**Background**

Hospitals and laboratories disinfect rooms between uses. A cleaning contractor wants a self-driving robot that does this with ultraviolet light at 254 nm. The contractor will run the robots itself and pay for their repairs. The maker is a mid-sized equipment builder with metal, plastics and electronics shops, and the usual suppliers of cast, moulded, formed and machined parts.

**Goals**

- At least 140 W of UV-C from new lamps, all round, from 0.55 to 1.15 m above the floor or more.
- 1.5 hours on one charge with the light on, drawing 520 W in all at 25.6 V.
- 0.4 m/s along a clear way; an emergency stop within 150 mm, also on ramps.
- Ramps of 1 in 12 and sills of 8 mm.
- Battery, fuses and lamps each changed on site by one person with hand tools in 20 minutes.
- Factory cost of 7,000 euros or less, at 300 robots a year.

**Constraints**

- At most 650 mm wide, also while turning, 1,550 mm high and 65 kg.
- It stays upright when pushed at its top, from any side, with 15% of its weight.
- The light goes off when a person comes near, and also when a person sensor or its cable fails.
- It doesn't drive down stairs, or into table tops and arm boards up to 1.1 m high.
- It fits the contractor's dock: a nose 110 mm wide, 60 mm high and 40 mm long, centred 138.5 mm above the floor, with sprung contacts at 124.5 mm (minus) and 152.5 mm (plus), 29.2 V and 20 A. Docking pushes with up to 200 N.
- Its stop control bears a press of 150 N.
- Floors may be wet. The outside is wiped daily with disinfectant and stands in its own UV light.

---

## What the rooms ask of the machine

The light sets the energy, and the height of the light sets the stability. 520 W for 1.5 h is 780 Wh. If a fifth of the charge stays unused, the pack needs 975 Wh. At 55.9 kg the robot weighs 548 N, so the push at its top is 82 N.

## Light all round

1. **Eight tubes of 51 W.** Each gives about 20 W of UV-C. Six give 120 W, which is too little. Seven just reach 140 W, but leave half a twin ballast idle. Eight give 160 W on four ballasts. They stand on a 170 mm circle and show from 485 to 1,288 mm.

2. **One column inside the ring.** Posts outside the tubes would cast shadows. The column is an octagonal aluminium extrusion, 108 mm across flats with a 3 mm wall, and the head's cables run inside it. The push bends it with 82 N × 938 mm = 77 N m, under 3 MPa, so the eight reflectors' seats set its size, not strength. Each reflector is a trough of 0.8 mm aluminium whose ridges stand 4 mm outside the tubes.

## Turning in its own width

3. **A round base with two driven wheels on its middle line.** A square that turns within 650 mm has 460 mm sides and 0.21 m² of floor. A circle of 650 mm has 0.33 m². The base has 530 mm, or 546 mm over the bumpers: too little for the push at the top.

4. **Hub motor wheels, 165 mm, bought complete.** Only 40 mm lies between the battery and each wheel's carrier, too little for a geared motor inboard. Per wheel:
   - ramp, with 0.3 m/s² and 2% rolling drag: (45 + 17 + 11) N × 0.0825 m / 2 = 3.0 N m
   - tyre on an 8 mm sill: 180 N × 0.0825 m × sin 25° = 6.3 N m
   - motor: 8 N m rated, 15 peak
   - brakes: 2 × 5 N m, against 3.7 N m to hold the robot on the ramp

5. **Sprung drive wheels among three casters.** Rigid wheels would lose grip wherever the casters bridge a dip. Each wheel slides 12 mm up and 8 mm down on two 12 mm shafts. Two springs of 70 N and the wheel unit's own 40 N put 180 N on each tyre. At full bump it is 238 N, which leaves 548 − 476 = 72 N on the casters. In normal running the tyre's offset puts (180 − 33) N × 58 mm / (2 × 40 mm) = 107 N on each ball bushing, rated at 510 N. With the whole weight on one tyre it is 373 N, and the anti-roll bar's pull comes on top and leaves little margin: their sum has to be worked out before release.

6. **A 12 mm anti-roll bar.** The springs alone give 4.8 N/mm a wheel, too soft under a tall tower. The bar makes both wheels rise together, with an estimated 95 N/mm between them.

7. **One caster in front, two behind.** On a base this narrow, two front casters placed like the rear pair would touch the floor only 134 mm ahead of the middle when trailing: 548 × 0.134 / 1.375 = 53 N straight ahead. That is hardly better than the corner value of one caster, and they would take the room of the charging electronics.

## Weight low, electronics reachable

8. **A 25.6 V, 40 Ah pack between the wheels.** It holds 1,024 Wh and slides out to the rear on acetal runners. The base plate is 5 mm steel, where weight helps. The decks are 6 mm aluminium; in steel of that thickness the two large ones would add about 11 kg and break the 65 kg limit.

9. **An open slot for the lidar at 241 to 284 mm.** A scanner on top would look over chairs and stools. Four 30 mm posts at the sides and rear carry everything above and leave the forward half circle free.

10. **Covers that open in place.** Two screws free the rear half of the lower drum, for the battery, main fuses and main relay. Three free the upper drum. It lifts 145 mm over the collar, turns 30° and rests on its posts, so the tower stays up. The collar stays sealed over the lamp holders and sheds what is wiped down the tower.

11. **Vacuum-formed ABS, 3 mm, painted against the UV.** Injection moulds for five large covers would have to be paid back by 300 robots a year. Forming needs only simple tools. It asks for 1° of draft and rounded edges, and the openings are routed or drilled.

## Failing dark and still

12. **Closed contacts in series.** Four person sensors in the cap hold the lamp relays in. The bumpers, six cliff sensors and the release button hold the drives in. A pulled plug acts like a person or a stair. Two depth cameras under the cap look for overhanging edges.

13. **Speed follows sight.** Braking gives 10 N m / 0.0825 m = 121 N, or 2.2 m/s². From 0.45 m/s, with 0.1 s of delay, the robot stops in 45 + 46 = 91 mm. While the brakes close, in those 0.1 s, the motors brake with 2 N m each, against the 1.9 N m with which the ramp pulls at each wheel. Only then do timers cut their power. Where a lane 600 mm wide isn't free for 0.5 m, the robot creeps at 0.06 m/s and stops in 7 of the bumpers' 8 mm.

14. **Cables inside.** Power and the relays' leads cross the slot in one rear duct, the other signals in a second. The motor cables rise in bows that take up the wheels' travel, and the covers' leads have service loops.

## Making

- Base plate, bumper carriers: laser-cut S235, edges chamfered, powder-coated.
- Decks, socket plate, head plate: laser-cut aluminium, drilled and tapped in jigs.
- Tray, gate, relay panel, straps, hangers, charging stand: laser-cut and bent S235, zinc-plated.
- Column: 300 × 0.852 m = 256 m a year, enough for an extrusion die; sawn and tapped.
- Posts, ducts, spring seats: turned aluminium. Wheel carriers: milled from flat bar.
- Slot liners, gasket, pads: die-cut.
- Bought: wheels, casters, bushings, battery, driver, ballasts, lamps, sensors, computer, relays, switches, seals.

## Assembly

1. Fit bumpers, casters, posts and guide rods to the base plate.
2. Clamp each wheel in its carrier and lower it onto its rods.
3. Fit tray, runners, straps, anti-roll bar, driver, charging block and battery, then springs and seats.
4. Draw down the middle deck with lidar, slot posts, relay panel and hangers. Its long screws catch the rods before the springs close.
5. Fit the front cover, lower liner and rear cover.
6. Bolt on the upper deck with its electronics, then the socket plate and column.
7. Slide down gasket and collar, screw on the reflectors, and lower the upper drum.
8. Fit the head plate, insert the tubes from above, and close the cap.

## Check against the brief

- UV-C: 160 W × 803 / 846 = 152 W from the length that shows, against 140 W. On about 20 W a tube that is too close to call met: the lamp maker's figure through the quartz jacket is needed; output in a room to be tested. Lit height: met, 485 to 1,288 mm.
- Run time: met by calculation with a new pack, 1,024 × 0.8 / 520 = 1.58 h at 25.6 V. That is a margin of 5%, and the robot shuts down with a fifth left, so a pack aged below 975 Wh misses the 1.5 h: it must be replaced by then, or be larger from the start. The 520 W is to be measured.
- Width 546 mm, height 1,375 mm, mass 55.9 kg: met.
- Speed: met, 0.45 m/s in a clear lane.
- Stopping: met by calculation, 91 mm on the level and 45 + 75 = 120 mm down the ramp without rolling drag; to be tested. With the brakes alone the robot would gain up to 0.08 m/s down the ramp before they close, and need 49 + 104 = 153 mm, 3 mm too much. So the motors keep the speed from rising in those 0.1 s. From creeping speed the robot stops down the ramp in 6 + 1.3 = 7.3 of the bumpers' 8 mm: to be tested. Braking needs a friction of 0.34 under the tyres, to be tested on wet floors.
- Ramp: met on torque. Sill: to be tested. The motors have the torque, and the casters ask for about 100 N at one end × tan 41° = 87 N of thrust, a friction of 0.24. But a tyre that starts against the edge needs tan 25° = 0.47, which a wet floor may not give. If the tread proves to have less, it needs a grippier rubber or a larger wheel.
- Push at the top: **missed**. The line from the trailing front caster to a tyre passes 129 mm from the middle, so 548 × 0.129 / 1.375 = 51 N toward a front corner lifts a tyre, against 82 N asked. Straight ahead it falls short too, at 548 × 0.173 / 1.375 = 69 N, as it does sideways, at 77 N, and straight back, at 53 N once it has reversed. The robot also nods on its springs from about 25 N forward. It should be pushed by the upper drum. The base must grow within the 650 mm, with a wider track, a second front caster and a shorter trail on all casters, until every tipping line passes at least 0.15 × 1,375 = 206 mm from the middle, and the 600 mm lane must widen with it; the casters' room beside the pack's way out, layout, weight and nodding have to be worked out.
- Dock: the nose has 10 mm to spare each side and 6.5 mm above and below, and its length keeps the dock 14 mm off the bumper. The contacts lie at 124.5 and 152.5 mm; their diode and fuse are rated 30 A for the 20 A. 200 N × 87.5 mm on the stand's two feet, through their screw holes (109 mm³), gives 160 MPa of 235: met.
- 150 N on the stop button: a post stands 37 mm from it under the drum's top; to be tested.
- Overhangs: a wide edge at 1.1 m comes into view about 440 mm ahead of the cap, a narrow one on the middle line only about 300 mm ahead, because the cameras look 25° to each side; to be tested. Stairs: the sensors meet the floor about 440 mm from the axis; to be tested.
- Lamps off for people, a pulled plug or a dead sensor: met in the circuit, to be tested. The loop doesn't catch a shorted cable or a contact that sticks closed, so there the brief is **missed**. Self-testing sensors with two pulsed outputs each must drop the lamp relays through a safety controller; their room in the cap and their cost have to be worked out.
- Service in 20 minutes: to be tested. Drawing a tube needs about 2.2 m of headroom.
- Wiping and UV: the covers are sealed and painted, to be tested. The other plastics and rubbers outside, such as the stop knob, seals, bumpers, light bands, sensor bezels and slot liners, are bare, so grades that bear UV-C and disinfectant must be chosen. Splash from wet floors can enter by the wheel and caster openings; guards for the electronics have to be worked out.
- Cost: not costed; a priced parts list for 300 a year has to be drawn up. Formed covers, flat-cut decks and bought drive wheels serve it.
- Rear quarters: a rear bumper of 100° would leave 40° bare at each, where a foot could be caught. So it spans 179° and ends 2.4 mm short of the front one at each side; whether a foot at these joints trips it is to be tested. The robot still reverses only along the way it has come.
- Open: after a trip that doesn't clear, someone must draw it back by hand with the release button held. The contractor must be asked whether that will do.

## Easily tipped, and not always dark

The model that follows still has the narrow base and the single lamp loop. Each can hurt someone, so both changes hold up its release.

design.py (build123d, millimetres) builds the pieces and their assembly, and ends with product, the parts list, where each made piece names the folder of its shop programs. Part 1 of 3:

FILE: design.py
"""UV-C disinfection robot: a round differential-drive base under a tower of eight germicidal tubes.

It drives toward -y; its left side is +x.
"""
import math

from build123d import *


# ---- Covers
BASE_D, HEIGHT = 530, 1375
WALL, DRAFT = 3, 1  # vacuum-formed ABS
SKIRT_Z, WAIST_Z, DRUM_Z, SHOULDER_Z, COLLAR_Z, CAP_Z = 47, 239, 284, 442, 485, 1288
LOWER_CUP = (BASE_D / 2, WAIST_Z - SKIRT_Z, 18)  # radius at the rim, height, edge radius
UPPER_CUP = (264, SHOULDER_Z - DRUM_Z, 7)
SEAM = 0.4  # between neighbouring covers
COLLAR_FOOT_Z = SHOULDER_Z - WALL
COLLAR_CUP = (111, COLLAR_Z - COLLAR_FOOT_Z, 6)
CAP_CUP = (130, HEIGHT - CAP_Z, 6)
WAIST_HOLE_D, SPLIT_Y, SEAM_STRIP, GLUE_GAP = 410, 32, (150, 24, 2), 0.1  # the lower drum parts behind its side sensors
COLLAR_HOLE_D, COLUMN_PLAY = 229, 2  # the collar stays sealed on the tower, and the upper drum lifts over it
GASKET, GASKET_GAP = (224, 206, 3), 2  # foam under the collar's rim; the collar's four screws squeeze it 33%, with 100 N at most
SEAL_WEB, SEAL_LEG, SEAL_LIP = 2, 5, (2.6, 5.5, 1.2)  # the upper drum's edge seal; its lip's reach, rise and thickness
REST_R, REST_T, REST_W, REST_CONE, REST_TURN = 240, 8, 40, (16, 26), 30  # lifted 145 and turned back, the upper drum rests on its posts
DRUM_FIX_ANGLES, DRUM_FIX_TAP, DECK_EAR_W = (35, 90, 145), 9, 16  # level screws hold the upper drum
HANGER_ANGLES, HANGER_W, HANGER_FOOT_R, HANGER_DROP, HANGER_SCREWS = (60, 120), 40, 214, 84, (228, 20)  # they hold the lower drum's rear half
HANGER_FIX_Z, HANGER_STANDOFF, PORT_Z, PORT_HOLE_D = 205, (7.1, 6), 168, 28  # the left one carries the charging socket
LINER_T, LOWER_LINER_D, UPPER_LINER_D = 2, 440, 518
REAR_WAIST_D, DRIVER_HOLE_D = LOWER_LINER_D + 2, 10  # the rear half lies outside the liner; a driver reaches the front half's screws from above
BAND_Z, BAND_H, BAND_T, BAND_LEAD_D, BAND_LEAD_ANGLES = 86, 10, 1.5, 5, (-36, 80)
SONAR_Z, SONAR_D, SONAR_HOLE_D, SONAR_ANGLES = 206, 37, 30, (270, 0, 90, 180)
WINDOW_Z, WINDOW_D, WINDOW_R, WINDOW_ANGLES = 1331, 46, 127, (45, 135, 225, 315)
BUTTON_HOLE_D, BUTTON_DEPTH = 22.5, 48  # panel hole to IEC 60947-5-1: 22.3 to 22.7
STOP_AT, START_AT, KEY_AT = (-85, -197), (0, -147), (215, -93)
RELEASE_AT = (0, 190)  # behind the collar, under the hand that pushes the robot
BUTTONS = [STOP_AT, START_AT, KEY_AT, RELEASE_AT]
RECESS_W, RECESS_H, RECESS_Z, RECESS_R = 130, 73, 138.5, 4
BUMPER_R, BUMPER_Z, BUMPER_H = 273, 35, 11.5
REAR_BUMPER_ARC = 179  # degrees: it ends 2.4 mm short of the front one at each side

# ---- Fasteners
CLEAR = {3: 3.4, 4: 4.5, 5: 5.5, 6: 6.6, 8: 9, 10: 11}
PITCH = {3: 0.5, 4: 0.7, 5: 0.8, 6: 1, 8: 1.25}
TAP_DRILL = {3: 2.5, 4: 3.3, 5: 4.2, 6: 5, 8: 6.8}
SINK_D = {4: 8.96, 6: 13.44}  # ISO 10642 heads
CLINCH_HOLE_D, STANDOFF_D, STANDOFF_L, INSERT_D = 5.4, 4.2, 14, 5

# ---- Frame
PLATE_D, PLATE_T, PLATE_Z = 518, 5, 44
FLOOR_Z = PLATE_Z + PLATE_T
DECK_T, MIDDLE_DECK_D, UPPER_DECK_D, SOCKET_PLATE_D = 6, 480, 519, 252
MIDDLE_Z = WAIST_Z - WALL - DECK_T
UPPER_Z = DRUM_Z + 1 + LINER_T
BAY_Z = UPPER_Z + DECK_T
SOCKET_PLATE_Z = COLLAR_FOOT_Z - GASKET_GAP - DECK_T
LOWER_POST = (20, MIDDLE_Z - FLOOR_Z, 6, 16)  # diameter, length, thread, its depth
SLOT_POST = (30, UPPER_Z - MIDDLE_Z - DECK_T, 8, 16)
TOWER_POST = (20, SOCKET_PLATE_Z - BAY_Z, 6, 16)
POST_PAD_T = COLLAR_FOOT_Z - SOCKET_PLATE_Z
DUCTS, DUCT_D, DUCT_BORE, DUCT_HOLE_D, DUCT_SPIGOT = [(side * 122, 133) for side in (1, -1)], 45, 37, 42, 4  # signals on the left, power on the right
WHEEL_WELL, CASTER_WELL_D, HATCH = (73, 168, 10), 122, (130, 110, 15)  # the casters swivel 3 clear
RIM_T, RIM_RADII = 3, (234, 264)  # the bumpers' carriers
SHEET_T, PANEL_T, BRACKET_T = 2, 3, 4  # bent with an inside radius of one thickness
EDGE_BREAK = 0.3  # on both faces of the base plate and the bumpers' carriers, where a hand reaches under the skirt

# ---- Running gear
TRACK, TYRE_D, TYRE_W = 390, 165, 45
AXLE_Z = TYRE_D / 2
CASTER_R, CASTER_ANGLES, CASTER_GAUGE = 193, (270, 53, 127), 40
CASTER_WHEEL_D, CASTER_H, CASTER_TRAIL, CASTER_STEM = 65, 79, 20, 10
BRIDGE_T, BRIDGE_SPAN, BRIDGE_RADII, BRIDGE_TURNS = 8, 144, (20, 12), (0, 110, 70)  # the casters' brackets; the rear two stand beside the pack's way out
CASTER_SPACER = (20, CLEAR[6], CASTER_H - FLOOR_Z)

# ---- Suspension
DROOP, BUMP, ROD_X, ROD_Y = 8, 12, 137, 45
ROD_D, ROD_L, ROD_TAPS = 12, MIDDLE_Z - FLOOR_Z, (18, 26)  # the deck's screws catch their thread before they close the springs
ROD_HOLE_D, ROD_SPIGOT = 9, (8.98, 4.5)  # reamed holes in the base plate space the rods
CARRIER, CARRIER_Z, SADDLE_W = (40, 124, 70), 63, 58
BUSH_D, BUSH_L = 21, 30  # LM12UU ball bushings: the tyre's offset puts 110 N on each, of 510 rated, and 2% of its load is friction
CLAMP, CLAMP_SCREWS, CLAMP_GAP, CLAMP_TAP = (38, 46, 8), (24, 31), 0.3, 10  # four M4 give 11 kN
BUFFER_D, BUFFER_T = 24, CARRIER_Z - FLOOR_Z - DROOP
SPRING_D, SPRING_WIRE, SPRING_COILS, SPRING_L, SPRING_FREE = 30, 2.5, 8, 77, 106
SPRING_Z = CARRIER_Z + CARRIER[2]
SEAT_Z = SPRING_Z + BUMP + BUFFER_T
SEAT_D, SEAT_BORE, SEAT_L, SEAT_SPIGOT = 32, 12.5, MIDDLE_Z - SEAT_Z, SPRING_Z + SPRING_L - SEAT_Z
# An anti-roll bar ties the two carriers together, with 95 N/mm against the springs' 4.8: they rise and fall as one, and the tyres hold the tower upright.
# At the cap, 22 N from any side heels it under 0.2 degrees. It nods on its springs from 25 N forward, and lifts a tyre from 50 N toward a front corner.
BAR_D, BAR_BEND, BAR_Y, BAR_Z = 12, 18, -145, 74
BAR_ARM_X, BAR_THROW, BAR_END_X = 98, 70, 142  # with all the weight on one tyre it twists 2 mm, at 100 MPa
BAR_BLOCK_T, BAR_PIN_Y = 12, BAR_Y + BAR_THROW
BAR_GUIDE_X, BAR_GUIDE, BAR_GUIDE_SCREWS, BAR_SLOT = 73, (32, 8, 40), (14, 26), 12.3  # its length ahead of the bar and behind it, and its height
BAR_EYE_X, BAR_EYE_D, BAR_EYE_R, BAR_EYE_TAB, BAR_EYE_SCREWS, BAR_EYE_TAP = 122.5, 12.1, 12, (10, 38), (18, 32), 12
BAR_EYE_BACK = -CARRIER[1] / 2 - BAR_PIN_Y  # from the pin to the carrier's end
BAR_COLLAR, BAR_COLLAR_PLAY, SET_SCREW = (22, BAR_D, 12), 0.2, (6, 6)  # DIN 705 collars outside the eyes keep the bar endwise

# ---- Hub motor wheel, bought complete with encoder and brake; along its axle from the tyre's middle, + outward
RIM_D, FLANGE_D, FLANGE_T, HUB_D, HUB_END, COVER_PCD = 134, 142, 4, 46, 32, 125
STATOR_D, STATOR_W, JOURNAL_D, BRAKE_D, BRAKE_W = 103, 30, 25, 84, 8
SHAFT_D, SHAFT_FLATS, SHAFT_END, SHAFT_BORE, SHAFT_MOUTH = 20, 18, -82, 13, 10
FLATS_END = ROD_X + CARRIER[0] / 2 - TRACK / 2  # the flats are open at the shaft's end; their one shoulder meets the carrier
TREAD_GROOVE, TREAD_PITCH = (3, 2), 10
SADDLE_H = AXLE_Z + SHAFT_FLATS / 2 - CLAMP_GAP - CARRIER_Z
SHAFT_SEAT_H, SHAFT_SEAT_W = AXLE_Z - SHAFT_FLATS / 2 - CARRIER_Z, SHAFT_D + 0.06

# ---- Battery and charging
BATTERY, PAD, PAD_GAP = (154, 212, 165), (60, 20, 7), 5  # the gate's foam is squeezed 29%
BATTERY_STOP, BATTERY_STOP_Z = (120, 90, PAD_GAP), 110  # the pack's front bears flat on it, 3 clear of the driver's nuts; the screws end inside these
RUNNER, RUNNER_X, RUNNER_Y, RUNNER_PITCH = (20, 352, 8), 45, 72, 150  # the pack slides out on them, above every screw head
BATTERY_Z, BATTERY_PLAY = FLOOR_Z + SHEET_T + RUNNER[2], 0.5
BAY_Y, TRAY_W, WALL_W, WALL_H, WALL_PAD_Z = BATTERY[1] / 2 + PAD_GAP, 112, 180, 146, 105
GATE_W, GATE_H, GATE_FOOT, GATE_SCREW = 64, 70, 36, (18, 135)
PANEL_X, PANEL_Y, PANEL_W, PANEL_H, PANEL_FOOT, PANEL_SCREW = -151, 88, 86, 132, 25, (28, 72)  # it hangs from the middle deck, beside the pack's way out
STRAP_W, STRAP_Y, STRAP_FEET, STRAP_SCREW_X, STRAP_LIP = 30, 76, 210, 96, 25
BLOCK_W, BLOCK_H, BLOCK_Y, BLOCK_R, BLOCK_FLOOR, BLOCK_SCREWS = 146, 93, -238, 259, 9, (60, 83)
CONTACT, CONTACT_PITCH, CONTACT_SUNK, STUD_PITCH = (112, 14, 2), 28, 1.5, 50
STUD_L, RING_LUG_T, RING_LUG_REACH, RING_LUG_L = 18, 0.8, 9, 10
CONTACT_SEAT, BLOCK_PILOT = (CONTACT[0] + 0.8, CONTACT[1] + 0.8, 3.4), (2.7, 13)
STAND_W, STAND_LEG, STAND_ARCH, STAND_FOOT, STAND_SCREW, STAND_WINDOW = 172, 26, 36, 25, 17, (72, 48, 4)

# ---- Tower
LAMPS, LAMP_R, LAMP_D, LAMP_L = 8, 85, 23, 846
SOCKET_D, SOCKET_H, SOCKET_SCREWS, LEAD_HOLE_D = 28, 30, 20, 8
COLUMN_AF, COLUMN_WALL, PORT_D, PORT_TAP = 108, 3, 14, 24
COLUMN_Z, HEAD_Z = SOCKET_PLATE_Z + DECK_T, CAP_Z + 1
REFLECTOR_T, REFLECTOR_BEND, REFLECTOR_FLOOR, REFLECTOR_WING, REFLECTOR_ANGLE = 0.8, 1, 25.8, 46, 57  # the ridges stand 4 outside the tubes, and stop the lifted drum's edge 5 short of them
REFLECTOR_BREAK = 0.2  # on both corners of each long edge, which a hand wipes
REFLECTOR_Z = COLLAR_Z + 3  # what runs down a trough, or behind it, drains onto the collar's closed top
REFLECTOR_L, REFLECTOR_SCREW_Z = CAP_Z - REFLECTOR_Z, (533, 783, 1033, 1233)
REFLECTOR_HOLES = [REFLECTOR_Z + REFLECTOR_L / 2 - z for z in REFLECTOR_SCREW_Z]
HEAD_D, HEAD_T, GROMMET_HOLE_D = 252, 4, 28
LUG_T, LUG_W, LUG_R, LUG_SCREW_R, LUG_GAP = 8, 36, 107, 117, 0.2
BEZEL_L, BEZEL_BORE, BEZEL_FLANGE = 10, 40, (50, 3.4)

# ---- Electrics
LIDAR_AT, LIDAR_D, LIDAR_SEAT_T, LIDAR_SCREWS = (0, -155), 78, 3, 42
CABLE_HOLE_D, LANE_X, CABLE_RING, RING_EAR = 24, 102, (18, 66, 10), 13  # the harness runs along both sides of the battery
SOCKET_LEADS = 6  # the charging socket's plus and minus run side by side, this far apart
FAN_AT, FAN_W, FAN_H, FAN_SCREWS, FAN_BORE, SCREEN_T, MAT = (126, -134), 80, 25, 71.5, 76, 9.5, (86, 64, 5)
SPEAKER_AT, SPEAKER_BORE = (-135, -140), 44
VENT, VENT_X, GRILLE = (30, 96, 6), 222, (5, 9)  # the air's outlets; the grilles' slot width and pitch
BOARD_T, CONTROLLER, HEAD_BOARD, HEAD_BOARD_AT, BOARD_INSET = 1.6, (130, 130), (70, 50), (0, 34), 5
EAR_T, EAR_L, PLUG_H = 2.5, 12, 6
# The cliff sensors look down and outward through the slot, and meet the floor 440 from the axis: 250 or more before any tread in front, 140 behind.
CLIFF_ANGLES, CLIFF_R, CLIFF_LOOK, CLIFF_HOLE_D = (285, 342, 45, 135, 198, 255), 239, 35, 22
# Two depth cameras look down and forward from under the cap, 0 to 70 degrees off plumb: they see what overhangs, up to 1250 high, and the floor from 70 ahead of the bumper.
CAMERA_ANGLES, CAMERA_R, CAMERA_LOOK, CAMERA_HOLE_D = (295, 245), 113, 35, 18
# Bought units: length, width, height, and the places of their studs and keyed sockets on top.
RELAY = (40, 40, 42, {"in": (10, 10), "out": (10, -10), "coil": (-11, 0)})
FUSE = (56, 34, 20, {"in": (21, 0), "charge": (7, 0), "key": (-7, 0), "out": (-21, 0)})  # two MIDI fuses, ISO 8820-5, 41 x 12, lie side by side, and a mini blade fuse across their end
BUSBAR = (56, 18, 14, {"in": (18, 0), "up": (0, 0), "drive": (-18, 0)})
DIODE = (70, 50, 24, {"out": (24, 16), "dock": (8, 16), "socket": (-8, 16), "sense": (-24, 16)})
DRIVER = (138, 96, 31, {"left": (55, -30), "right": (-55, -30), "left encoder": (55, -12), "right encoder": (-55, -12), "plus": (-55, 34), "minus": (-38, 34), "bus": (55, 8),
                        "brakes": (55, 34), "torque off": (38, 34)})
RESISTOR = (28, 16, 14, {"in": (-8, 0), "out": (8, 0)})
IO_MODULE = (76, 60, 24, {**{name: (14 * k - 28, 16) for k, name in enumerate(("controller", "rear", "rear band", "left", "front band"))},
                          **{name: (14 * k - 28, -16) for k, name in enumerate(("driver", "charge", "battery", "right", "front"))}})
CLIFF = (24, 26, 22, {"lead": (0, 0)})
CAMERA = (26, 22, 18, {"lead": (0, 0)})
BALLAST = (160, 40, 40, {"in": (66, 0), "rear": (25, 0), "front": (-25, 0), "control": (-66, 0)})
FUSE_BLOCK = (110, 40, 28, {"minus": (-44, 11), "live": (-22, 11), "converter": (0, 11), "switched": (30, 11), "controller": (-8, -11), "sense": (10, -11),
                            **{k: (x, -11) for k, x in enumerate((28, 44, -28, -44))}})
CONVERTER = (60, 50, 25, {"in": (18, 12), "out": (18, -12)})
COMPUTER = (126, 104, 40, {name: (17 * k - 51, 38) for k, name in enumerate(("speaker", "power", "right camera", "link", "left camera", "lidar", "antenna"))})
SPEAKER = (54, 54, 22, {"lead": (0, 0)})
ANTENNA = (40, 14, 30, {"lead": (0, 0)})
CONTROLLER_PLUGS = {**{name: (22 * k - 44, 56) for k, name in enumerate(("main", "drive", "supply", "sense", "bus"))},
                    **{name: (22 * k - 44, -56) for k, name in enumerate(("stop", "start", "computer", "fan", "key"))},
                    **{name: (-54, 36 - 18 * k) for k, name in enumerate(("lamp 1", *CLIFF_ANGLES[3:], "ballasts"))},
                    **{name: (54, 36 - 18 * k) for k, name in enumerate(("lamp 2", "edge", *CLIFF_ANGLES[2::-1]))},
                    "head": (6, 0), "drive 2": (-32, 15), "drive bus": (-8, -40), "rear edge": (29, 14), "release": (28, 4), "brakes": (26, -6), "torque off": (37, -29)}
HEAD_PLUGS = {"bus": (0, -17), 45: (17, 17), 135: (-17, 17), 225: (-24, -4), 315: (24, -4)}

STANDING = (Align.CENTER, Align.CENTER, Align.MIN)
HANGING = (Align.CENTER, Align.CENTER, Align.MAX)


def polar(r, angle):
    return r * math.cos(math.radians(angle)), r * math.sin(math.radians(angle))


def circle(r, count, start=0):
    return [polar(r, start + 360 * k / count) for k in range(count)]


def grid(dx, dy, at=(0, 0)):
    return [(at[0] + i * dx / 2, at[1] + j * dy / 2) for i in (1, -1) for j in (1, -1)]


def spots(places, points):
    """Points given on each of the placed pieces, as points of the product."""
    return [(place * Pos(*p)).position for place in places for p in points]


def plan(points):
    return [(p.X, p.Y) for p in points]


def ears(unit):
    return [(side * (unit[0] + EAR_L) / 2, 0) for side in (1, -1)]


def corners(board, at=(0, 0)):
    return grid(board[0] - 2 * BOARD_INSET, board[1] - 2 * BOARD_INSET, at)


def cup_radius(cup, above):
    """A formed cover's outside radius at a height above its rim."""
    return cup[0] - above * math.tan(math.radians(DRAFT))


def facing(angle, r, z, rise=0):
    """A place whose z points away from the robot's axis."""
    return Rot(0, 0, angle) * Pos(r, 0, z) * Rot(0, 90 - rise, 0)


# ---- Where things stand
SIDES = [Rot(0, 0, 0), Rot(0, 0, 180)]  # left, right
WHEELS = [side * Plane((TRACK / 2, 0, AXLE_Z), x_dir=(0, 1, 0), z_dir=(1, 0, 0)).location for side in SIDES]
CARRIERS = [side * Pos(ROD_X, 0, CARRIER_Z) for side in SIDES]
RODS = plan(spots(CARRIERS, [(0, ROD_Y), (0, -ROD_Y)]))
BAR_GUIDES, BAR_EYES = ([Plane((side * x - BAR_BLOCK_T / 2, y, z), x_dir=(0, 1, 0), z_dir=(1, 0, 0)).location for side in (1, -1)]
                        for x, y, z in ((BAR_GUIDE_X, BAR_Y, FLOOR_Z), (BAR_EYE_X, BAR_PIN_Y, BAR_Z)))
BAR_COLLARS = [Pos(side * (BAR_EYE_X + (BAR_BLOCK_T + BAR_COLLAR[2]) / 2 + BAR_COLLAR_PLAY), BAR_PIN_Y, BAR_Z) for side in (1, -1)]
GUIDE_HOLES = [Plane((-ahead, BAR_GUIDE[2], BAR_BLOCK_T / 2), z_dir=(0, 1, 0)).location for ahead in BAR_GUIDE_SCREWS]
EYE_HOLES = [Plane((BAR_EYE_BACK - BAR_EYE_TAB[0], above, BAR_BLOCK_T / 2), z_dir=(-1, 0, 0)).location for above in BAR_EYE_SCREWS]
CARRIER_TAPS = [Plane((BAR_EYE_X - ROD_X, end * CARRIER[1] / 2, BAR_Z + above - CARRIER_Z), z_dir=(0, end, 0)).location for end in (1, -1) for above in BAR_EYE_SCREWS]  # both ends, to suit either side
CASTERS = [polar(CASTER_R, a) for a in CASTER_ANGLES]
BRIDGES = [Pos(x, y, CASTER_H) * Rot(0, 0, turn) for (x, y), turn in zip(CASTERS, BRIDGE_TURNS)]
BRIDGE_HOLES = [(side * BRIDGE_SPAN / 2, 0) for side in (1, -1)]
BRIDGE_SCREWS = plan(spots(BRIDGES, BRIDGE_HOLES))
LOWER_POSTS = [polar(228, a) for a in (25, 155, 205, 335)]
SLOT_POSTS = [polar(185, a) for a in (0, 62, 118, 180)]  # the forward half circle stays free for the lidar
TOWER_POSTS = circle(112, 4, 45)
REST_ANGLES = (60, 120, 240, 300)
COVER_POSTS = [polar(REST_R, a) for a in REST_ANGLES]  # they carry the upper drum's top; one stands beside the stop button
RIM_SCREWS, REAR_RIM_SCREWS = ([polar(248, middle + side * a) for a in angles for side in (1, -1)] for middle, angles in ((270, (23, 50, 76)), (90, (15, 47, 76))))
BUMPER_LEAD_ANGLES, BUMPER_LEAD_R, BUMPER_LEAD_D = (300, 33), 222, 12
BUMPER_LEADS = [polar(BUMPER_LEAD_R, a) for a in BUMPER_LEAD_ANGLES]
RUNNERS = [Pos(side * RUNNER_X, RUNNER_Y, FLOOR_Z + SHEET_T) for side in (1, -1)]
RUNNER_HOLES = [(0, k * RUNNER_PITCH) for k in (-1, 0, 1)]
TRAY_SCREWS = plan(spots(RUNNERS, RUNNER_HOLES))
GATE_SCREWS = [(side * GATE_SCREW[0], GATE_SCREW[1]) for side in (1, -1)]
STRAP_SCREWS = grid(2 * STRAP_SCREW_X, 2 * STRAP_Y)
PANEL_SCREWS = [(PANEL_X + side * PANEL_SCREW[0], PANEL_SCREW[1]) for side in (1, -1)]
CABLE_RINGS = [Pos(side * LANE_X, y, MIDDLE_Z) for side in (1, -1) for y in (-45, 40)]
STAND_SCREWS = [(side * (STAND_W - STAND_LEG) / 2, BLOCK_Y + STAND_SCREW) for side in (1, -1)]
DRUM_SCREWS = circle(213, 8, 22.5)
SPACER_SCREWS, FRONT_SCREWS = DRUM_SCREWS[:4], DRUM_SCREWS[4:]  # the rear four hold only the liner
HANGERS = [Rot(0, 0, a) * Pos(0, 0, MIDDLE_Z) for a in HANGER_ANGLES]
HANGER_HOLES = [(HANGER_SCREWS[0], side * HANGER_SCREWS[1] / 2) for side in (1, -1)]
HANGER_R = cup_radius(LOWER_CUP, HANGER_FIX_Z + HANGER_STANDOFF[0] / 2 - SKIRT_Z) - WALL - HANGER_STANDOFF[1]  # the inner face of its leg
REAR_FIXES = [facing(a, cup_radius(LOWER_CUP, HANGER_FIX_Z - 2 - SKIRT_Z), HANGER_FIX_Z) for a in HANGER_ANGLES]
REAR_PORT = facing(HANGER_ANGLES[0], HANGER_R + SHEET_T, PORT_Z)
DECK_EAR_R = cup_radius(UPPER_CUP, BAY_Z - DRUM_Z) - WALL - 0.05
DECK_EARS = [facing(a, DECK_EAR_R, DECK_T / 2) for a in DRUM_FIX_ANGLES]
DRUM_FIXES = [facing(a, cup_radius(UPPER_CUP, BAY_Z - DECK_T / 2 - 1 - DRUM_Z), BAY_Z - DECK_T / 2) for a in DRUM_FIX_ANGLES]
LINER_SCREWS = circle(240, 6, 30)
LAMP_ANGLES = [360 * k / LAMPS for k in range(LAMPS)]
LAMP_SPOTS = circle(LAMP_R, LAMPS)
SOCKETS = [Rot(0, 0, a) * Pos(LAMP_R, 0, COLUMN_Z) for a in LAMP_ANGLES]
SOCKET_HOLES = plan(spots(SOCKETS, [(0, SOCKET_SCREWS / 2), (0, -SOCKET_SCREWS / 2)]))
PORTS = circle(50, 4, 22.5)
PILLARS = grid(*polar(2 * 97, 57))  # between a tube and a ridge, where a driver reaches them
LUG_SCREWS = circle(LUG_SCREW_R, 4)
CONTACTS = [Pos(0, BLOCK_Y - BLOCK_FLOOR + CONTACT_SUNK - CONTACT[2], RECESS_Z + side * CONTACT_PITCH / 2) * Rot(-90, 0, 0) for side in (1, -1)]
CONTACT_NUT_Z, NUT_H = CONTACT[2] + BLOCK_FLOOR - CONTACT_SUNK, 3.2
RING_LUGS = [place * Pos(STUD_PITCH / 2, 0, CONTACT_NUT_Z + NUT_H) for place in CONTACTS]  # between two nuts, so that no plastic lies in the current's joint
SONARS = [facing(a, cup_radius(LOWER_CUP, SONAR_Z - SKIRT_Z), SONAR_Z, DRAFT) for a in SONAR_ANGLES]
BAND_LEADS = [facing(a, cup_radius(LOWER_CUP, BAND_Z - SKIRT_Z), BAND_Z) for a in BAND_LEAD_ANGLES]
WINDOWS = [facing(a, WINDOW_R, WINDOW_Z) for a in WINDOW_ANGLES]
FRONT_WALL = Plane((0, -BAY_Y - SHEET_T, 0), x_dir=(1, 0, 0), z_dir=(0, -1, 0)).location
GATE_WALL = Plane((0, BAY_Y + PANEL_T, 0), x_dir=(1, 0, 0), z_dir=(0, 1, 0)).location
PANEL_WALL = Plane((PANEL_X, PANEL_Y + PANEL_T, 0), x_dir=(1, 0, 0), z_dir=(0, 1, 0)).location
DRIVER_PLACE = FRONT_WALL * Pos(0, 140)
FUSE_PLACE, BUSBAR_PLACE = PANEL_WALL * Pos(0, -207), PANEL_WALL * Pos(0, -179)
DRIVE_RELAY, MAIN_RELAY = [PANEL_WALL * Pos(x, -134) * Rot(0, 0, -90) for x in (21, -21)]
SECOND_RELAY, RESISTOR_PLACE = [Pos(x, y, MIDDLE_Z) * Rot(0, 180, 0) for x, y in ((-150, -118), (-135, -165))]
IO_PLACE, DIODE_PLACE = [Pos(side * 143, -138, FLOOR_Z) * Rot(0, 0, side * 90) for side in (1, -1)]
FILTER_PLACE = Pos(*FAN_AT, UPPER_Z - LINER_T - SCREEN_T) * Rot(0, 0, -90)
CAMERAS = [Rot(0, 0, a + 90) * Pos(0, -CAMERA_R, HEAD_Z + HEAD_T) for a in CAMERA_ANGLES]
CLIFFS = [Rot(0, 0, a + 90) * Pos(0, -CLIFF_R, BAY_Z) for a in CLIFF_ANGLES]
CLIFF_HOLES = [polar(CLIFF_R, a) for a in CLIFF_ANGLES]
BALLASTS = [Pos(x, 0, BAY_Z) * Rot(0, 0, 90) for x in (113, 156, -113, -156)]
BLOCK_PLACE, CONVERTER_PLACE = Pos(0, 112, BAY_Z), Pos(0, 160, BAY_Z)
LAMP_RELAYS = [Pos(side * 62, 208, BAY_Z) for side in (-1, 1)]
COMPUTER_PLACE, SPEAKER_PLACE, ANTENNA_PLACE = Pos(0, -146, BAY_Z), Pos(*SPEAKER_AT, BAY_Z), Pos(0, -30, HEAD_Z + HEAD_T)
TRAY_UNITS = [(DRIVER_PLACE, DRIVER)]
PANEL_UNITS = [(FUSE_PLACE, FUSE), (BUSBAR_PLACE, BUSBAR), (DRIVE_RELAY, RELAY), (MAIN_RELAY, RELAY)]
FLOOR_UNITS = [(IO_PLACE, IO_MODULE), (DIODE_PLACE, DIODE)]
DECK_UNITS = [*((place, BALLAST) for place in BALLASTS), (BLOCK_PLACE, FUSE_BLOCK), *((place, RELAY) for place in LAMP_RELAYS), (CONVERTER_PLACE, CONVERTER),
              (COMPUTER_PLACE, COMPUTER), (SPEAKER_PLACE, SPEAKER), *((place, CLIFF) for place in CLIFFS)]
HEAD_UNITS = [(ANTENNA_PLACE, ANTENNA)]
HUNG_UNITS = [(SECOND_RELAY, RELAY), (RESISTOR_PLACE, RESISTOR)]
CAMERA_UNITS = [(place, CAMERA) for place in CAMERAS]


def feet(units):
    """The places of the units' screw holes on the face that carries them."""
    return [place * Pos(*ear) for place, unit in units for ear in ears(unit)]


def feet_plan(units):
    return plan(f.position for f in feet(units))


# Holes that are drilled after cutting: tapped by thread size, countersunk for M6, plain or reamed by diameter.
BASE_DRILLED = {"tap": {6: TRAY_SCREWS + BRIDGE_SCREWS, 5: plan((guide * hole).position for guide in BAR_GUIDES for hole in GUIDE_HOLES) + STRAP_SCREWS + GATE_SCREWS + STAND_SCREWS,
                        4: RIM_SCREWS + REAR_RIM_SCREWS + feet_plan(FLOOR_UNITS)}, "ream": {ROD_HOLE_D: RODS}}
BRIDGE_DRILLED = {"plain": {CLEAR[6]: BRIDGE_HOLES}}
MIDDLE_DRILLED = {"tap": {5: PANEL_SCREWS, 4: DRUM_SCREWS + plan(spots(CABLE_RINGS, [(0, RING_EAR)]) + spots(HANGERS, HANGER_HOLES)) + feet_plan(HUNG_UNITS)}, "sunk": LOWER_POSTS + RODS,
                  "plain": {CLEAR[3]: grid(LIDAR_SCREWS, LIDAR_SCREWS, LIDAR_AT)}}
RUNNER_DRILLED = {"sunk": RUNNER_HOLES}
UPPER_DRILLED = {"tap": {4: LINER_SCREWS + feet_plan(DECK_UNITS)}, "sunk": TOWER_POSTS + COVER_POSTS, "plain": {STANDOFF_D: corners(CONTROLLER), CLEAR[4]: grid(FAN_SCREWS, FAN_SCREWS, FAN_AT)}}
SOCKET_DRILLED = {"tap": {4: PILLARS}, "sunk": TOWER_POSTS, "plain": {CLEAR[3]: SOCKET_HOLES}}
HEAD_DRILLED = {"tap": {4: feet_plan(HEAD_UNITS + CAMERA_UNITS)}, "plain": {STANDOFF_D: corners(HEAD_BOARD, HEAD_BOARD_AT)}}

# Middle lines of the bent pieces, across their bends.
MID = SHEET_T / 2
STRAP_X, STRAP_TOP = BATTERY[0] / 2 + BATTERY_PLAY + MID, BATTERY_Z + BATTERY[2] + BATTERY_PLAY - FLOOR_Z + MID
STRAP_LINE = [(STRAP_X - STRAP_LIP, STRAP_TOP), (STRAP_X, STRAP_TOP), (STRAP_X, MID), (STRAP_FEET / 2, MID)]
TRAY_LINE = [(-BAY_Y - MID, WALL_H), (-BAY_Y - MID, MID), (RUNNER_Y + RUNNER[1] / 2, MID)]
GATE_LINE = [(BAY_Y + PANEL_T / 2, GATE_H), (BAY_Y + PANEL_T / 2, PANEL_T / 2), (BAY_Y + GATE_FOOT, PANEL_T / 2)]
PANEL_LINE = [(PANEL_Y + PANEL_T / 2, -PANEL_H), (PANEL_Y + PANEL_T / 2, -PANEL_T / 2), (PANEL_Y - PANEL_FOOT, -PANEL_T / 2)]
HANGER_LINE = [(HANGER_R + MID, -HANGER_DROP), (HANGER_R + MID, -MID), (HANGER_FOOT_R, -MID)]
STAND_LINE = [(BRACKET_T / 2, RECESS_Z + BLOCK_H / 2 + 3 - FLOOR_Z), (BRACKET_T / 2, BRACKET_T / 2), (STAND_FOOT, BRACKET_T / 2)]
WING_OUT, WING_UP = polar(REFLECTOR_WING, REFLECTOR_ANGLE)
REFLECTOR_LINE = [(-REFLECTOR_FLOOR / 2 - WING_OUT, REFLECTOR_T / 2 + WING_UP), (-REFLECTOR_FLOOR / 2, REFLECTOR_T / 2),
                  (REFLECTOR_FLOOR / 2, REFLECTOR_T / 2), (REFLECTOR_FLOOR / 2 + WING_OUT, REFLECTOR_T / 2 + WING_UP)]


# ---- Shared features
def half_section(points):
    """Half of a round piece's section, as (radius, z)."""
    with BuildSketch(Plane.XZ) as half:
        Polygon(*points, align=None)
    return half.sketch


def turned(points):
    with BuildPart() as piece:
        revolve(half_section(points), Axis.Z)
    return piece.part


def sleeve(outside, bore, length):
    with BuildPart() as piece:
        Cylinder(outside / 2, length, align=STANDING)
        Hole(bore / 2)
    return piece.part


def cup_body(cup, inset=0, below=0):
    """The solid within a formed cover's outside, or within its wall."""
    _, height, edge = cup
    with BuildSketch(Plane.XZ) as half:
        Polygon((0, -below), (cup_radius(cup, -below) - inset, -below), (cup_radius(cup, height - inset) - inset, height - inset), (0, height - inset), align=None)
        fillet(half.vertices().group_by(Axis.Y)[-1].sort_by(Axis.X)[-1], edge - inset)
    with BuildPart() as body:
        revolve(half.sketch, Axis.Z)
    return body.part


def formed(cup):
    with BuildPart() as cover:
        add(cup_body(cup))
        add(cup_body(cup, WALL, 1), mode=Mode.SUBTRACT)
    return cover.part


def folded(line, thickness, radius, width, plane=Plane.XZ):
    """A strip of one thickness along a middle line, with rounded bends."""
    with BuildPart() as strip:
        with BuildSketch(plane):
            with BuildLine():
                FilletPolyline(*line, radius=radius + thickness / 2)
            trace(line_width=thickness)
        extrude(amount=width / 2, both=True)
    return strip.part


def holes(d, points):
    with Locations(*points):
        Hole(d / 2)


def drilled(pattern, face):
    """Tapped, plain, reamed and countersunk holes through a plate; the countersinks lie in the face given."""
    for d, points in {**pattern.get("tap", {}), **pattern.get("plain", {}), **pattern.get("ream", {})}.items():
        holes(d, points)
    for x, y in pattern.get("sunk", []):
        with Locations(Plane((x, y, face), z_dir=(0, 0, 1 if face else -1))):
            CounterSinkHole(CLEAR[6] / 2, SINK_D[6] / 2, counter_sink_angle=90)


def drill_depth(thread, depth):
    return depth + 3 * PITCH[thread]


def blind_thread(thread, depth):
    """The room of a blind tapped hole under z = 0, with the drill's point."""
    core, floor = TAP_DRILL[thread] / 2, -drill_depth(thread, depth)
    return turned([(0, 0), (thread / 2, 0), (thread / 2, -depth), (core, -depth), (core, floor), (0, floor - 0.6 * core)])


def post_outline(d, length, edge=0.5):
    return [(0, 0), (d / 2 - edge, 0), (d / 2, edge), (d / 2, length - edge), (d / 2 - edge, length), (0, length)]


def post(d, length, thread, depth):
    with BuildPart() as piece:
        revolve(half_section(post_outline(d, length)), Axis.Z)
        with Locations(Pos(0, 0, length), Rot(180, 0, 0)):
            add(blind_thread(thread, depth), mode=Mode.SUBTRACT)
    return piece.part


# ---- Covers
def drum_half(side):
    """The room of the lower drum's front half (-1) or rear half (1)."""
    with BuildPart() as room:
        with Locations((0, SPLIT_Y + side * (SEAM + BASE_D) / 2)):
            Box(2 * BASE_D, BASE_D, 2 * BASE_D)
    return room.part


WAISTS = {-1: WAIST_HOLE_D, 1: REAR_WAIST_D}
WALL_HOLES = ((SONAR_HOLE_D, SONARS), (BAND_LEAD_D, BAND_LEADS), (CLEAR[4], REAR_FIXES), (PORT_HOLE_D, [REAR_PORT]))


def lower_drum(side):
    with BuildPart() as drum:
        add(formed(LOWER_CUP))
        holes(WAISTS[side], [(0, 0)])
        holes(CLEAR[4], FRONT_SCREWS)
        for d, places in WALL_HOLES:
            with Locations(*[Pos(0, 0, -SKIRT_Z) * place for place in places]):
                Cylinder(d / 2, 24, mode=Mode.SUBTRACT)
        add(drum_half(side), mode=Mode.INTERSECT)
    return drum.part


def make_lower_drum_front():  # draws off forward, for the driver, sensors, lidar and wheels
    with BuildPart() as cover:
        add(lower_drum(-1))
        with BuildSketch(Plane.XZ):
            with Locations((0, RECESS_Z - SKIRT_Z)):
                RectangleRounded(RECESS_W, RECESS_H, RECESS_R)
        extrude(amount=BASE_D, mode=Mode.SUBTRACT)
    return cover.part


def make_lower_drum_rear():  # two level screws free it, for the fuses, relays and battery; its flange is laid on the deck from above
    return lower_drum(1)


def make_seam_strip():  # bonded inside the front half; the rear half laps over it
    with BuildPart() as strip:
        with BuildSketch():
            RectangleRounded(*SEAM_STRIP[:2], 3)
        extrude(amount=SEAM_STRIP[2])
    return strip.part


def make_cover_hanger():
    with BuildPart() as hanger:
        add(folded(HANGER_LINE, SHEET_T, SHEET_T, HANGER_W))
        holes(CLEAR[4], HANGER_HOLES)
        for d, z in ((HANGER_STANDOFF[0], HANGER_FIX_Z), (BUTTON_HOLE_D, PORT_Z)):
            with Locations(facing(0, HANGER_R + SHEET_T, z - MIDDLE_Z)):
                Hole(d / 2, 2 * SHEET_T)
    return hanger.part


def column_outline(offset_by=0):
    with BuildSketch() as outline:
        RegularPolygon(COLUMN_AF / 2 + offset_by, LAMPS, major_radius=False, rotation=180 / LAMPS)
        fillet(outline.vertices(), 4 + offset_by)
    return outline.sketch


def make_upper_drum():
    with BuildPart() as drum:
        add(formed(UPPER_CUP))
        holes(COLLAR_HOLE_D, [(0, 0)])
        holes(BUTTON_HOLE_D, BUTTONS)
        with Locations(*[Pos(0, 0, -DRUM_Z) * place for place in DRUM_FIXES]):
            Hole(CLEAR[3] / 2, 2 * WALL)
    return drum.part


def make_drum_rest():  # bonded inside the upper drum's rim; its cone sits on a post's pad while the drum is up
    with BuildPart() as rest:
        with BuildSketch():
            with Locations((-REST_R, 0)):
                Circle(cup_radius(UPPER_CUP, BAY_Z + 1 + REST_T - DRUM_Z) - WALL - GLUE_GAP)
            with Locations((-18, 0)):
                RectangleRounded(50, REST_W, 4, align=(Align.MIN, Align.CENTER), mode=Mode.INTERSECT)
        extrude(amount=REST_T)
        with Locations(Rot(180, 0, 0)):
            CounterSinkHole(REST_CONE[0] / 2, REST_CONE[1] / 2, counter_sink_angle=90)
    return rest.part


def make_collar():  # a closed lid over the lamp holders, sealed to the column, the tubes and the socket plate
    with BuildPart() as collar:
        add(formed(COLLAR_CUP))
        extrude(column_outline(COLUMN_PLAY), COLLAR_CUP[1], mode=Mode.SUBTRACT)
        holes(GROMMET_HOLE_D, LAMP_SPOTS)
        holes(CLEAR[4], PILLARS)
    return collar.part


def make_collar_gasket():
    return sleeve(*GASKET)


def make_post_pad():
    with BuildPart() as pad:
        Cylinder(TOWER_POST[0] / 2, POST_PAD_T, align=STANDING)
    return pad.part


def make_cap():
    with BuildPart() as cap:
        add(formed(CAP_CUP))
        with Locations(*[Pos(0, 0, -CAP_Z) * place for place in WINDOWS]):
            Cylinder(WINDOW_D / 2, 20, mode=Mode.SUBTRACT)
    return cap.part


def make_cap_lug():  # bonded inside the cap's wall, with a heat-set insert
    with BuildPart() as lug:
        with BuildSketch():
            with Locations((-LUG_SCREW_R, 0)):
                Circle(cup_radius(CAP_CUP, HEAD_Z + HEAD_T + LUG_T - CAP_Z) - WALL - LUG_GAP)
            with Locations((LUG_R - LUG_SCREW_R, 0)):
                RectangleRounded(30, LUG_W, 4, align=(Align.MIN, Align.CENTER), mode=Mode.INTERSECT)
        extrude(amount=LUG_T)
        Hole(INSERT_D / 2)
    return lug.part


BEZEL_R, BEZEL_IN = WINDOW_D / 2 - 0.05, BEZEL_BORE / 2
BEZEL_OUTSIDE = [(BEZEL_R - 0.4, 0), (BEZEL_R, -0.4), (BEZEL_R, -BEZEL_FLANGE[1]), (BEZEL_FLANGE[0] / 2, -BEZEL_FLANGE[1]), (BEZEL_FLANGE[0] / 2, -BEZEL_L)]
BEZEL_INSIDE = [(BEZEL_IN + 0.4, 0), (BEZEL_IN, -0.4), (BEZEL_IN, -BEZEL_L)]


def make_window_bezel():
    return turned(BEZEL_OUTSIDE + BEZEL_INSIDE[::-1])


def make_lower_liner():
    with BuildPart() as liner:
        Cylinder(LOWER_LINER_D / 2, LINER_T, align=STANDING)
        holes(SLOT_POST[0] + 1, SLOT_POSTS)
        holes(DUCT_D + 1, DUCTS)
        holes(LIDAR_D + 2, [LIDAR_AT])
        holes(CLEAR[4], DRUM_SCREWS)
    return liner.part


def make_upper_liner():
    slot, pitch = GRILLE
    with BuildPart() as liner:
        Cylinder(UPPER_LINER_D / 2, LINER_T, align=STANDING)
        holes(SLOT_POST[0] + 1, SLOT_POSTS)
        holes(DUCT_D + 1, DUCTS)
        holes(CLEAR[4], LINER_SCREWS + grid(FAN_SCREWS, FAN_SCREWS, FAN_AT))
        holes(CLIFF_HOLE_D, CLIFF_HOLES)
        holes(DRIVER_HOLE_D, FRONT_SCREWS)
        with BuildSketch():
            for at, bore, count in ((FAN_AT, FAN_BORE, 7), (SPEAKER_AT, SPEAKER_BORE, 3)):
                for y in (pitch * (k - count // 2) for k in range(count)):
                    with Locations((at[0], at[1] + y)):
                        SlotOverall(round(math.sqrt(bore**2 - 4 * y**2)) - 4, slot)
            with Locations((VENT_X, 0), (-VENT_X, 0)), GridLocations(0, pitch, 1, 10):
                SlotOverall(VENT[0], slot)
        extrude(amount=LINER_T, mode=Mode.SUBTRACT)
    return liner.part


# ---- Frame
def make_base_plate():
    with BuildPart() as plate:
        with BuildSketch():
            Circle(PLATE_D / 2)
            with GridLocations(TRACK - 5, 0, 2, 1):
                RectangleRounded(*WHEEL_WELL, mode=Mode.SUBTRACT)
        extrude(amount=PLATE_T)
        holes(CASTER_WELL_D, CASTERS)
        holes(CLEAR[6], LOWER_POSTS)
        holes(BUMPER_LEAD_D, BUMPER_LEADS)
        drilled(BASE_DRILLED, PLATE_T)
    return plate.part


def rim_carrier(middle, arc, screws):
    with BuildPart() as carrier:
        with BuildSketch() as outline:
            Circle(RIM_RADII[1])
            Circle(RIM_RADII[0], mode=Mode.SUBTRACT)
            Polygon((0, 0), *[polar(BASE_D, middle + k * arc / 2) for k in (-1, 0, 1)], align=None, mode=Mode.INTERSECT)
            with Locations(*CASTERS):
                Circle(CASTER_WELL_D / 2, mode=Mode.SUBTRACT)
            with Locations(*BRIDGE_SCREWS, *STAND_SCREWS):
                Circle(7, mode=Mode.SUBTRACT)  # clears the screws' tips
            fillet(outline.vertices(), 2)
        extrude(amount=RIM_T)
        holes(CLEAR[4], screws)
    return carrier.part


def make_bumper_carrier():
    return rim_carrier(270, 180, RIM_SCREWS)


def make_rear_bumper_carrier():
    return rim_carrier(90, REAR_BUMPER_ARC, REAR_RIM_SCREWS)


def make_middle_deck():
    with BuildPart() as deck:
        with BuildSketch():
            Circle(MIDDLE_DECK_D / 2)
            RectangleRounded(*HATCH, mode=Mode.SUBTRACT)
        extrude(amount=DECK_T)
        holes(CLEAR[8], SLOT_POSTS)
        holes(DUCT_HOLE_D, DUCTS)
        holes(CABLE_HOLE_D, [LIDAR_AT])
        drilled(MIDDLE_DRILLED, DECK_T)
    return deck.part


def make_upper_deck():
    with BuildPart() as deck:
        with BuildSketch():
            with Locations(*[Rot(0, 0, a) for a in DRUM_FIX_ANGLES]):
                Rectangle(BASE_D, DECK_EAR_W, align=(Align.MIN, Align.CENTER))  # ears that meet the drum at its screws
            Circle(DECK_EAR_R, mode=Mode.INTERSECT)
            Circle(UPPER_DECK_D / 2)
            with GridLocations(2 * VENT_X, 0, 2, 1):
                RectangleRounded(*VENT, mode=Mode.SUBTRACT)
        extrude(amount=DECK_T)
        holes(CLEAR[8], SLOT_POSTS)
        holes(DUCT_HOLE_D, DUCTS)
        holes(FAN_BORE, [FAN_AT])
        holes(SPEAKER_BORE, [SPEAKER_AT])
        holes(CLIFF_HOLE_D, CLIFF_HOLES)
        holes(DRIVER_HOLE_D, FRONT_SCREWS)
        drilled(UPPER_DRILLED, 0)
        with Locations(*DECK_EARS):
            add(blind_thread(3, DRUM_FIX_TAP), mode=Mode.SUBTRACT)
    return deck.part


def make_lower_post():
    return post(*LOWER_POST)


def make_slot_post():
    return post(*SLOT_POST)


def make_tower_post():
    return post(*TOWER_POST)


SPIGOT_R = DUCT_HOLE_D / 2 - 0.2
DUCT_END = [(DUCT_BORE / 2, 1 - DUCT_SPIGOT), (DUCT_BORE / 2 + 1, -DUCT_SPIGOT), (SPIGOT_R - 0.5, -DUCT_SPIGOT), (SPIGOT_R, 0.5 - DUCT_SPIGOT), (SPIGOT_R, 0), (DUCT_D / 2, 0)]


def make_cable_duct():
    return turned(DUCT_END + [(r, SLOT_POST[1] - z) for r, z in DUCT_END[::-1]])


def make_lidar_seat():
    with BuildPart() as seat:
        add(sleeve(LIDAR_D, CABLE_HOLE_D, LIDAR_SEAT_T))
        holes(CLEAR[3], grid(LIDAR_SCREWS, LIDAR_SCREWS))
    return seat.part


def make_caster_bracket():  # bridges the caster's well on two spacers
    middle, end = BRIDGE_RADII
    with BuildPart() as bracket:
        with BuildSketch() as outline:
            Polygon((BRIDGE_SPAN / 2 + end, end), (0, middle), (-BRIDGE_SPAN / 2 - end, end), (-BRIDGE_SPAN / 2 - end, -end), (0, -middle), (BRIDGE_SPAN / 2 + end, -end), align=None)
            fillet(outline.vertices(), end - 1)
        extrude(amount=BRIDGE_T)
        Hole(CLEAR[CASTER_STEM] / 2)
        drilled(BRIDGE_DRILLED, BRIDGE_T)
    return bracket.part


def clinch_holes(units, origin):
    with Locations(*[origin.inverse() * foot for foot in feet(units)]):
        Hole(CLINCH_HOLE_D / 2, 2 * PANEL_T)

def make_battery_tray():  # its front wall carries the driver
    with BuildPart() as tray:
        add(folded(TRAY_LINE, SHEET_T, SHEET_T, WALL_W, Plane.YZ))
        with GridLocations(WALL_W + TRAY_W, 0, 2, 1):
            Box(WALL_W, BASE_D, 12, align=STANDING, mode=Mode.SUBTRACT)  # the floor lies between the straps and the rear casters
        holes(CLEAR[6], TRAY_SCREWS)
        holes(CLEAR[5], GATE_SCREWS)
        clinch_holes(TRAY_UNITS, Pos(0, 0, FLOOR_Z))
    return tray.part


def make_battery_runner():
    with BuildPart() as runner:
        with BuildSketch():
            RectangleRounded(*RUNNER[:2], 4)
        extrude(amount=RUNNER[2])
        drilled(RUNNER_DRILLED, RUNNER[2])
    return runner.part


def make_battery_stop():  # bonded to the tray's wall
    with BuildPart() as stop:
        with BuildSketch():
            RectangleRounded(*BATTERY_STOP[:2], 4)
        extrude(amount=BATTERY_STOP[2])
    return stop.part


def make_battery_gate():  # its pad presses the pack against the stop; two thumb screws free it
    with BuildPart() as gate:
        add(folded(GATE_LINE, PANEL_T, PANEL_T, GATE_W, Plane.YZ))
        holes(CLEAR[5], GATE_SCREWS)
    return gate.part


def make_relay_panel():
    with BuildPart() as panel:
        add(folded(PANEL_LINE, PANEL_T, PANEL_T, PANEL_W, Plane.YZ))
        holes(CLEAR[5], [(x - PANEL_X, y) for x, y in PANEL_SCREWS])
        clinch_holes(PANEL_UNITS, Pos(PANEL_X, 0, MIDDLE_Z))
    return panel.part


def make_battery_strap():  # stays in place: the pack slides in under its lip
    with BuildPart() as strap:
        add(folded(STRAP_LINE, SHEET_T, SHEET_T, STRAP_W))
        holes(CLEAR[5], [(STRAP_SCREW_X, 0)])
    return strap.part


def make_battery_pad():
    with BuildPart() as pad:
        with BuildSketch():
            RectangleRounded(*PAD[:2], 3)
        extrude(amount=PAD[2])
    return pad.part


def make_charging_stand():
    with BuildPart() as stand:
        add(folded(STAND_LINE, BRACKET_T, BRACKET_T, STAND_W, Plane.YZ))
        with BuildSketch(Plane.XZ):
            RectangleRounded(STAND_W - 2 * STAND_LEG, 2 * STAND_ARCH, STAND_WINDOW[2])  # the front caster swings through
            with Locations((0, RECESS_Z - FLOOR_Z)):
                RectangleRounded(*STAND_WINDOW)
                with GridLocations(*BLOCK_SCREWS, 2, 2):
                    Circle(2)
        extrude(amount=-STAND_FOOT, mode=Mode.SUBTRACT)
        holes(CLEAR[5], [(x, STAND_SCREW) for x, _ in STAND_SCREWS])
    return stand.part


def make_charging_block():  # the grey recess; its front follows the drum
    with BuildPart() as block:
        with BuildSketch():
            with Locations((0, -BLOCK_Y)):
                Circle(BLOCK_R)
            Rectangle(BLOCK_W, 30, align=(Align.CENTER, Align.MAX), mode=Mode.INTERSECT)
        extrude(amount=BLOCK_H / 2, both=True)
        with BuildSketch(Plane.XZ.offset(BLOCK_FLOOR)):
            RectangleRounded(RECESS_W, RECESS_H, RECESS_R)
        extrude(amount=20, mode=Mode.SUBTRACT)
        with BuildSketch(Plane.XZ.offset(BLOCK_FLOOR - CONTACT_SUNK)):
            with GridLocations(0, CONTACT_PITCH, 1, 2):
                RectangleRounded(*CONTACT_SEAT)
        extrude(amount=CONTACT_SUNK, mode=Mode.SUBTRACT)
        with Locations(Rot(-90, 0, 0)):
            with GridLocations(STUD_PITCH, CONTACT_PITCH, 2, 2):
                Hole(CLEAR[4] / 2)
            with GridLocations(*BLOCK_SCREWS, 2, 2):
                Hole(BLOCK_PILOT[0] / 2, BLOCK_PILOT[1])  # pilots for tapping screws
    return block.part


def make_charging_contact():
    with BuildPart() as contact:
        with BuildSketch():
            RectangleRounded(*CONTACT[:2], 3)
        extrude(amount=CONTACT[2])
        holes(4, [(STUD_PITCH / 2, 0), (-STUD_PITCH / 2, 0)])  # for clinch studs
    return contact.part


# ---- Suspension
ROD_FOOT = [(ROD_SPIGOT[0] / 2 - 0.4, -ROD_SPIGOT[1]), (ROD_SPIGOT[0] / 2, 0.4 - ROD_SPIGOT[1]), (ROD_SPIGOT[0] / 2, 0), (ROD_D / 2, 0)]


def make_guide_rod():
    with BuildPart() as rod:
        revolve(half_section([(0, -ROD_SPIGOT[1]), *ROD_FOOT, *post_outline(ROD_D, ROD_L)[3:]]), Axis.Z)
        for end, depth in zip((Pos(0, 0, -ROD_SPIGOT[1]) * Rot(180, 0, 0), Pos(0, 0, ROD_L)), ROD_TAPS):
            with Locations(end):
                add(blind_thread(6, depth), mode=Mode.SUBTRACT)
    return rod.part


def make_wheel_carrier():
    width, _, height = CARRIER
    with BuildPart() as carrier:
        Box(*CARRIER, align=STANDING)
        with Locations((0, 0, SADDLE_H)):
            Box(width, SADDLE_W, height, align=STANDING, mode=Mode.SUBTRACT)
        with Locations((0, 0, SHAFT_SEAT_H)):
            Box(width, SHAFT_SEAT_W, height, align=STANDING, mode=Mode.SUBTRACT)
        chamfer([e for e in carrier.edges().filter_by(Axis.X) if abs(e.center().Z - SADDLE_H) < 0.01 and abs(e.center().Y) < SHAFT_D], 0.4)
        holes(BUSH_D, [(0, ROD_Y), (0, -ROD_Y)])
        chamfer(carrier.edges().filter_by(GeomType.CIRCLE), 0.4)
        holes(4, grid(*CLAMP_SCREWS))
        with Locations(Rot(180, 0, 0)), GridLocations(*CLAMP_SCREWS, 2, 2):
            Hole(CLEAR[4] / 2, SADDLE_H - CLAMP_TAP)  # the threads are tapped from below
        with Locations(*CARRIER_TAPS):
            add(blind_thread(4, BAR_EYE_TAP), mode=Mode.SUBTRACT)
    return carrier.part


def make_anti_roll_bar():  # a crank: its middle runs in two guides, its ends in the carriers' eyes
    half = [(BAR_ARM_X, 0), (BAR_ARM_X, BAR_THROW), (BAR_END_X, BAR_THROW)]
    with BuildPart() as bar:
        with BuildLine() as path:
            FilletPolyline(*[(-x, y) for x, y in half[::-1]], *half, radius=BAR_BEND)
        with BuildSketch(Plane((-BAR_END_X, BAR_THROW, 0), z_dir=(1, 0, 0))):
            Circle(BAR_D / 2)
        sweep(path=path.wire())
        chamfer(bar.faces().filter_by(GeomType.PLANE).edges(), 0.5)
    return bar.part


def make_bar_guide():  # its slot is open to the rear, for the 1 mm that the bar draws back as it turns
    ahead, behind, height = BAR_GUIDE
    with BuildPart() as guide:
        with BuildSketch() as outline:
            with Locations((-ahead, 0)):
                Rectangle(ahead + behind, height, align=Align.MIN)
            with Locations((behind, BAR_Z - FLOOR_Z)):
                SlotCenterToCenter(2 * behind + 1, BAR_SLOT, mode=Mode.SUBTRACT)
            fillet(outline.vertices().group_by(Axis.X)[-1], 1)
        extrude(amount=BAR_BLOCK_T)
        with Locations(*GUIDE_HOLES):
            Hole(CLEAR[5] / 2)
    return guide.part


def make_bar_eye():  # screwed to the carrier's front end
    thick, high = BAR_EYE_TAB
    with BuildPart() as eye:
        with BuildSketch() as outline:
            Polygon((-BAR_EYE_R, -BAR_EYE_R), (BAR_EYE_BACK, -BAR_EYE_R), (BAR_EYE_BACK, high), (BAR_EYE_BACK - thick, high), (BAR_EYE_BACK - thick, BAR_EYE_R), (-BAR_EYE_R, BAR_EYE_R), align=None)
            fillet(outline.vertices().group_by(Axis.X)[1], 2)
            fillet(outline.vertices().group_by(Axis.X)[0], BAR_EYE_R - 2)
        extrude(amount=BAR_BLOCK_T)
        Hole(BAR_EYE_D / 2)
        with Locations(*EYE_HOLES):
            Hole(CLEAR[4] / 2)
    return eye.part


def make_shaft_clamp():  # bears on the shaft's upper flat, clear of the carrier
    with BuildPart() as clamp:
        with BuildSketch():
            RectangleRounded(*CLAMP[:2], 2)
        extrude(amount=CLAMP[2])
        holes(CLEAR[4], grid(*CLAMP_SCREWS))
    return clamp.part


SEAT_OUTSIDE = [(BUFFER_D / 2 - 0.5, 0), (BUFFER_D / 2, 0.5), (BUFFER_D / 2, SEAT_SPIGOT), (SEAT_D / 2, SEAT_SPIGOT), (SEAT_D / 2, SEAT_L - 0.5), (SEAT_D / 2 - 0.5, SEAT_L)]


def make_spring_seat():  # its spigot guides the spring and carries the upper stop
    with BuildPart() as seat:
        revolve(half_section([(SEAT_BORE / 2, 0), *SEAT_OUTSIDE, (SEAT_BORE / 2, SEAT_L)]), Axis.Z)
        chamfer(seat.edges().filter_by(GeomType.CIRCLE).sort_by(SortBy.RADIUS)[:2], 0.4)
    return seat.part


def make_spring():
    return sleeve(SPRING_D, SPRING_D - 2 * SPRING_WIRE, SPRING_L)


def make_stop_washer():
    return sleeve(BUFFER_D, SEAT_BORE, BUFFER_T)


# ---- Tower
def make_socket_plate():
    with BuildPart() as plate:
        add(sleeve(SOCKET_PLATE_D, CABLE_HOLE_D, DECK_T))
        holes(CLEAR[6], PORTS)
        holes(LEAD_HOLE_D, LAMP_SPOTS)
        drilled(SOCKET_DRILLED, DECK_T)
    return plate.part


def column_section():
    with BuildSketch() as room:
        RegularPolygon(COLUMN_AF / 2 - COLUMN_WALL, LAMPS, major_radius=False, rotation=180 / LAMPS)
        with Locations(*PORTS):
            Circle(PORT_D / 2, mode=Mode.SUBTRACT)
        fillet(room.vertices(), 2)
    with BuildSketch() as section:
        add(column_outline())
        add(room.sketch, mode=Mode.SUBTRACT)
    return section.sketch


def make_column():  # the head's cables run inside
    with BuildPart() as column:
        extrude(column_section(), HEAD_Z - COLUMN_Z)
        with Locations(*[end for x, y in PORTS for end in (Pos(x, y, HEAD_Z - COLUMN_Z), Pos(x, y, 0) * Rot(180, 0, 0))]):
            add(blind_thread(6, PORT_TAP), mode=Mode.SUBTRACT)
        with Locations(*[facing(a, COLUMN_AF / 2, z - COLUMN_Z) for a in LAMP_ANGLES for z in REFLECTOR_SCREW_Z]):
            Hole(3 / 2, 2 * COLUMN_WALL)
    return column.part


def make_reflector():  # a trough behind each tube; eight make the fluted column
    with BuildPart() as trough:
        add(folded(REFLECTOR_LINE, REFLECTOR_T, REFLECTOR_BEND, REFLECTOR_L, Plane.YZ))
        holes(CLEAR[3], [(x, 0) for x in REFLECTOR_HOLES])
    return trough.part
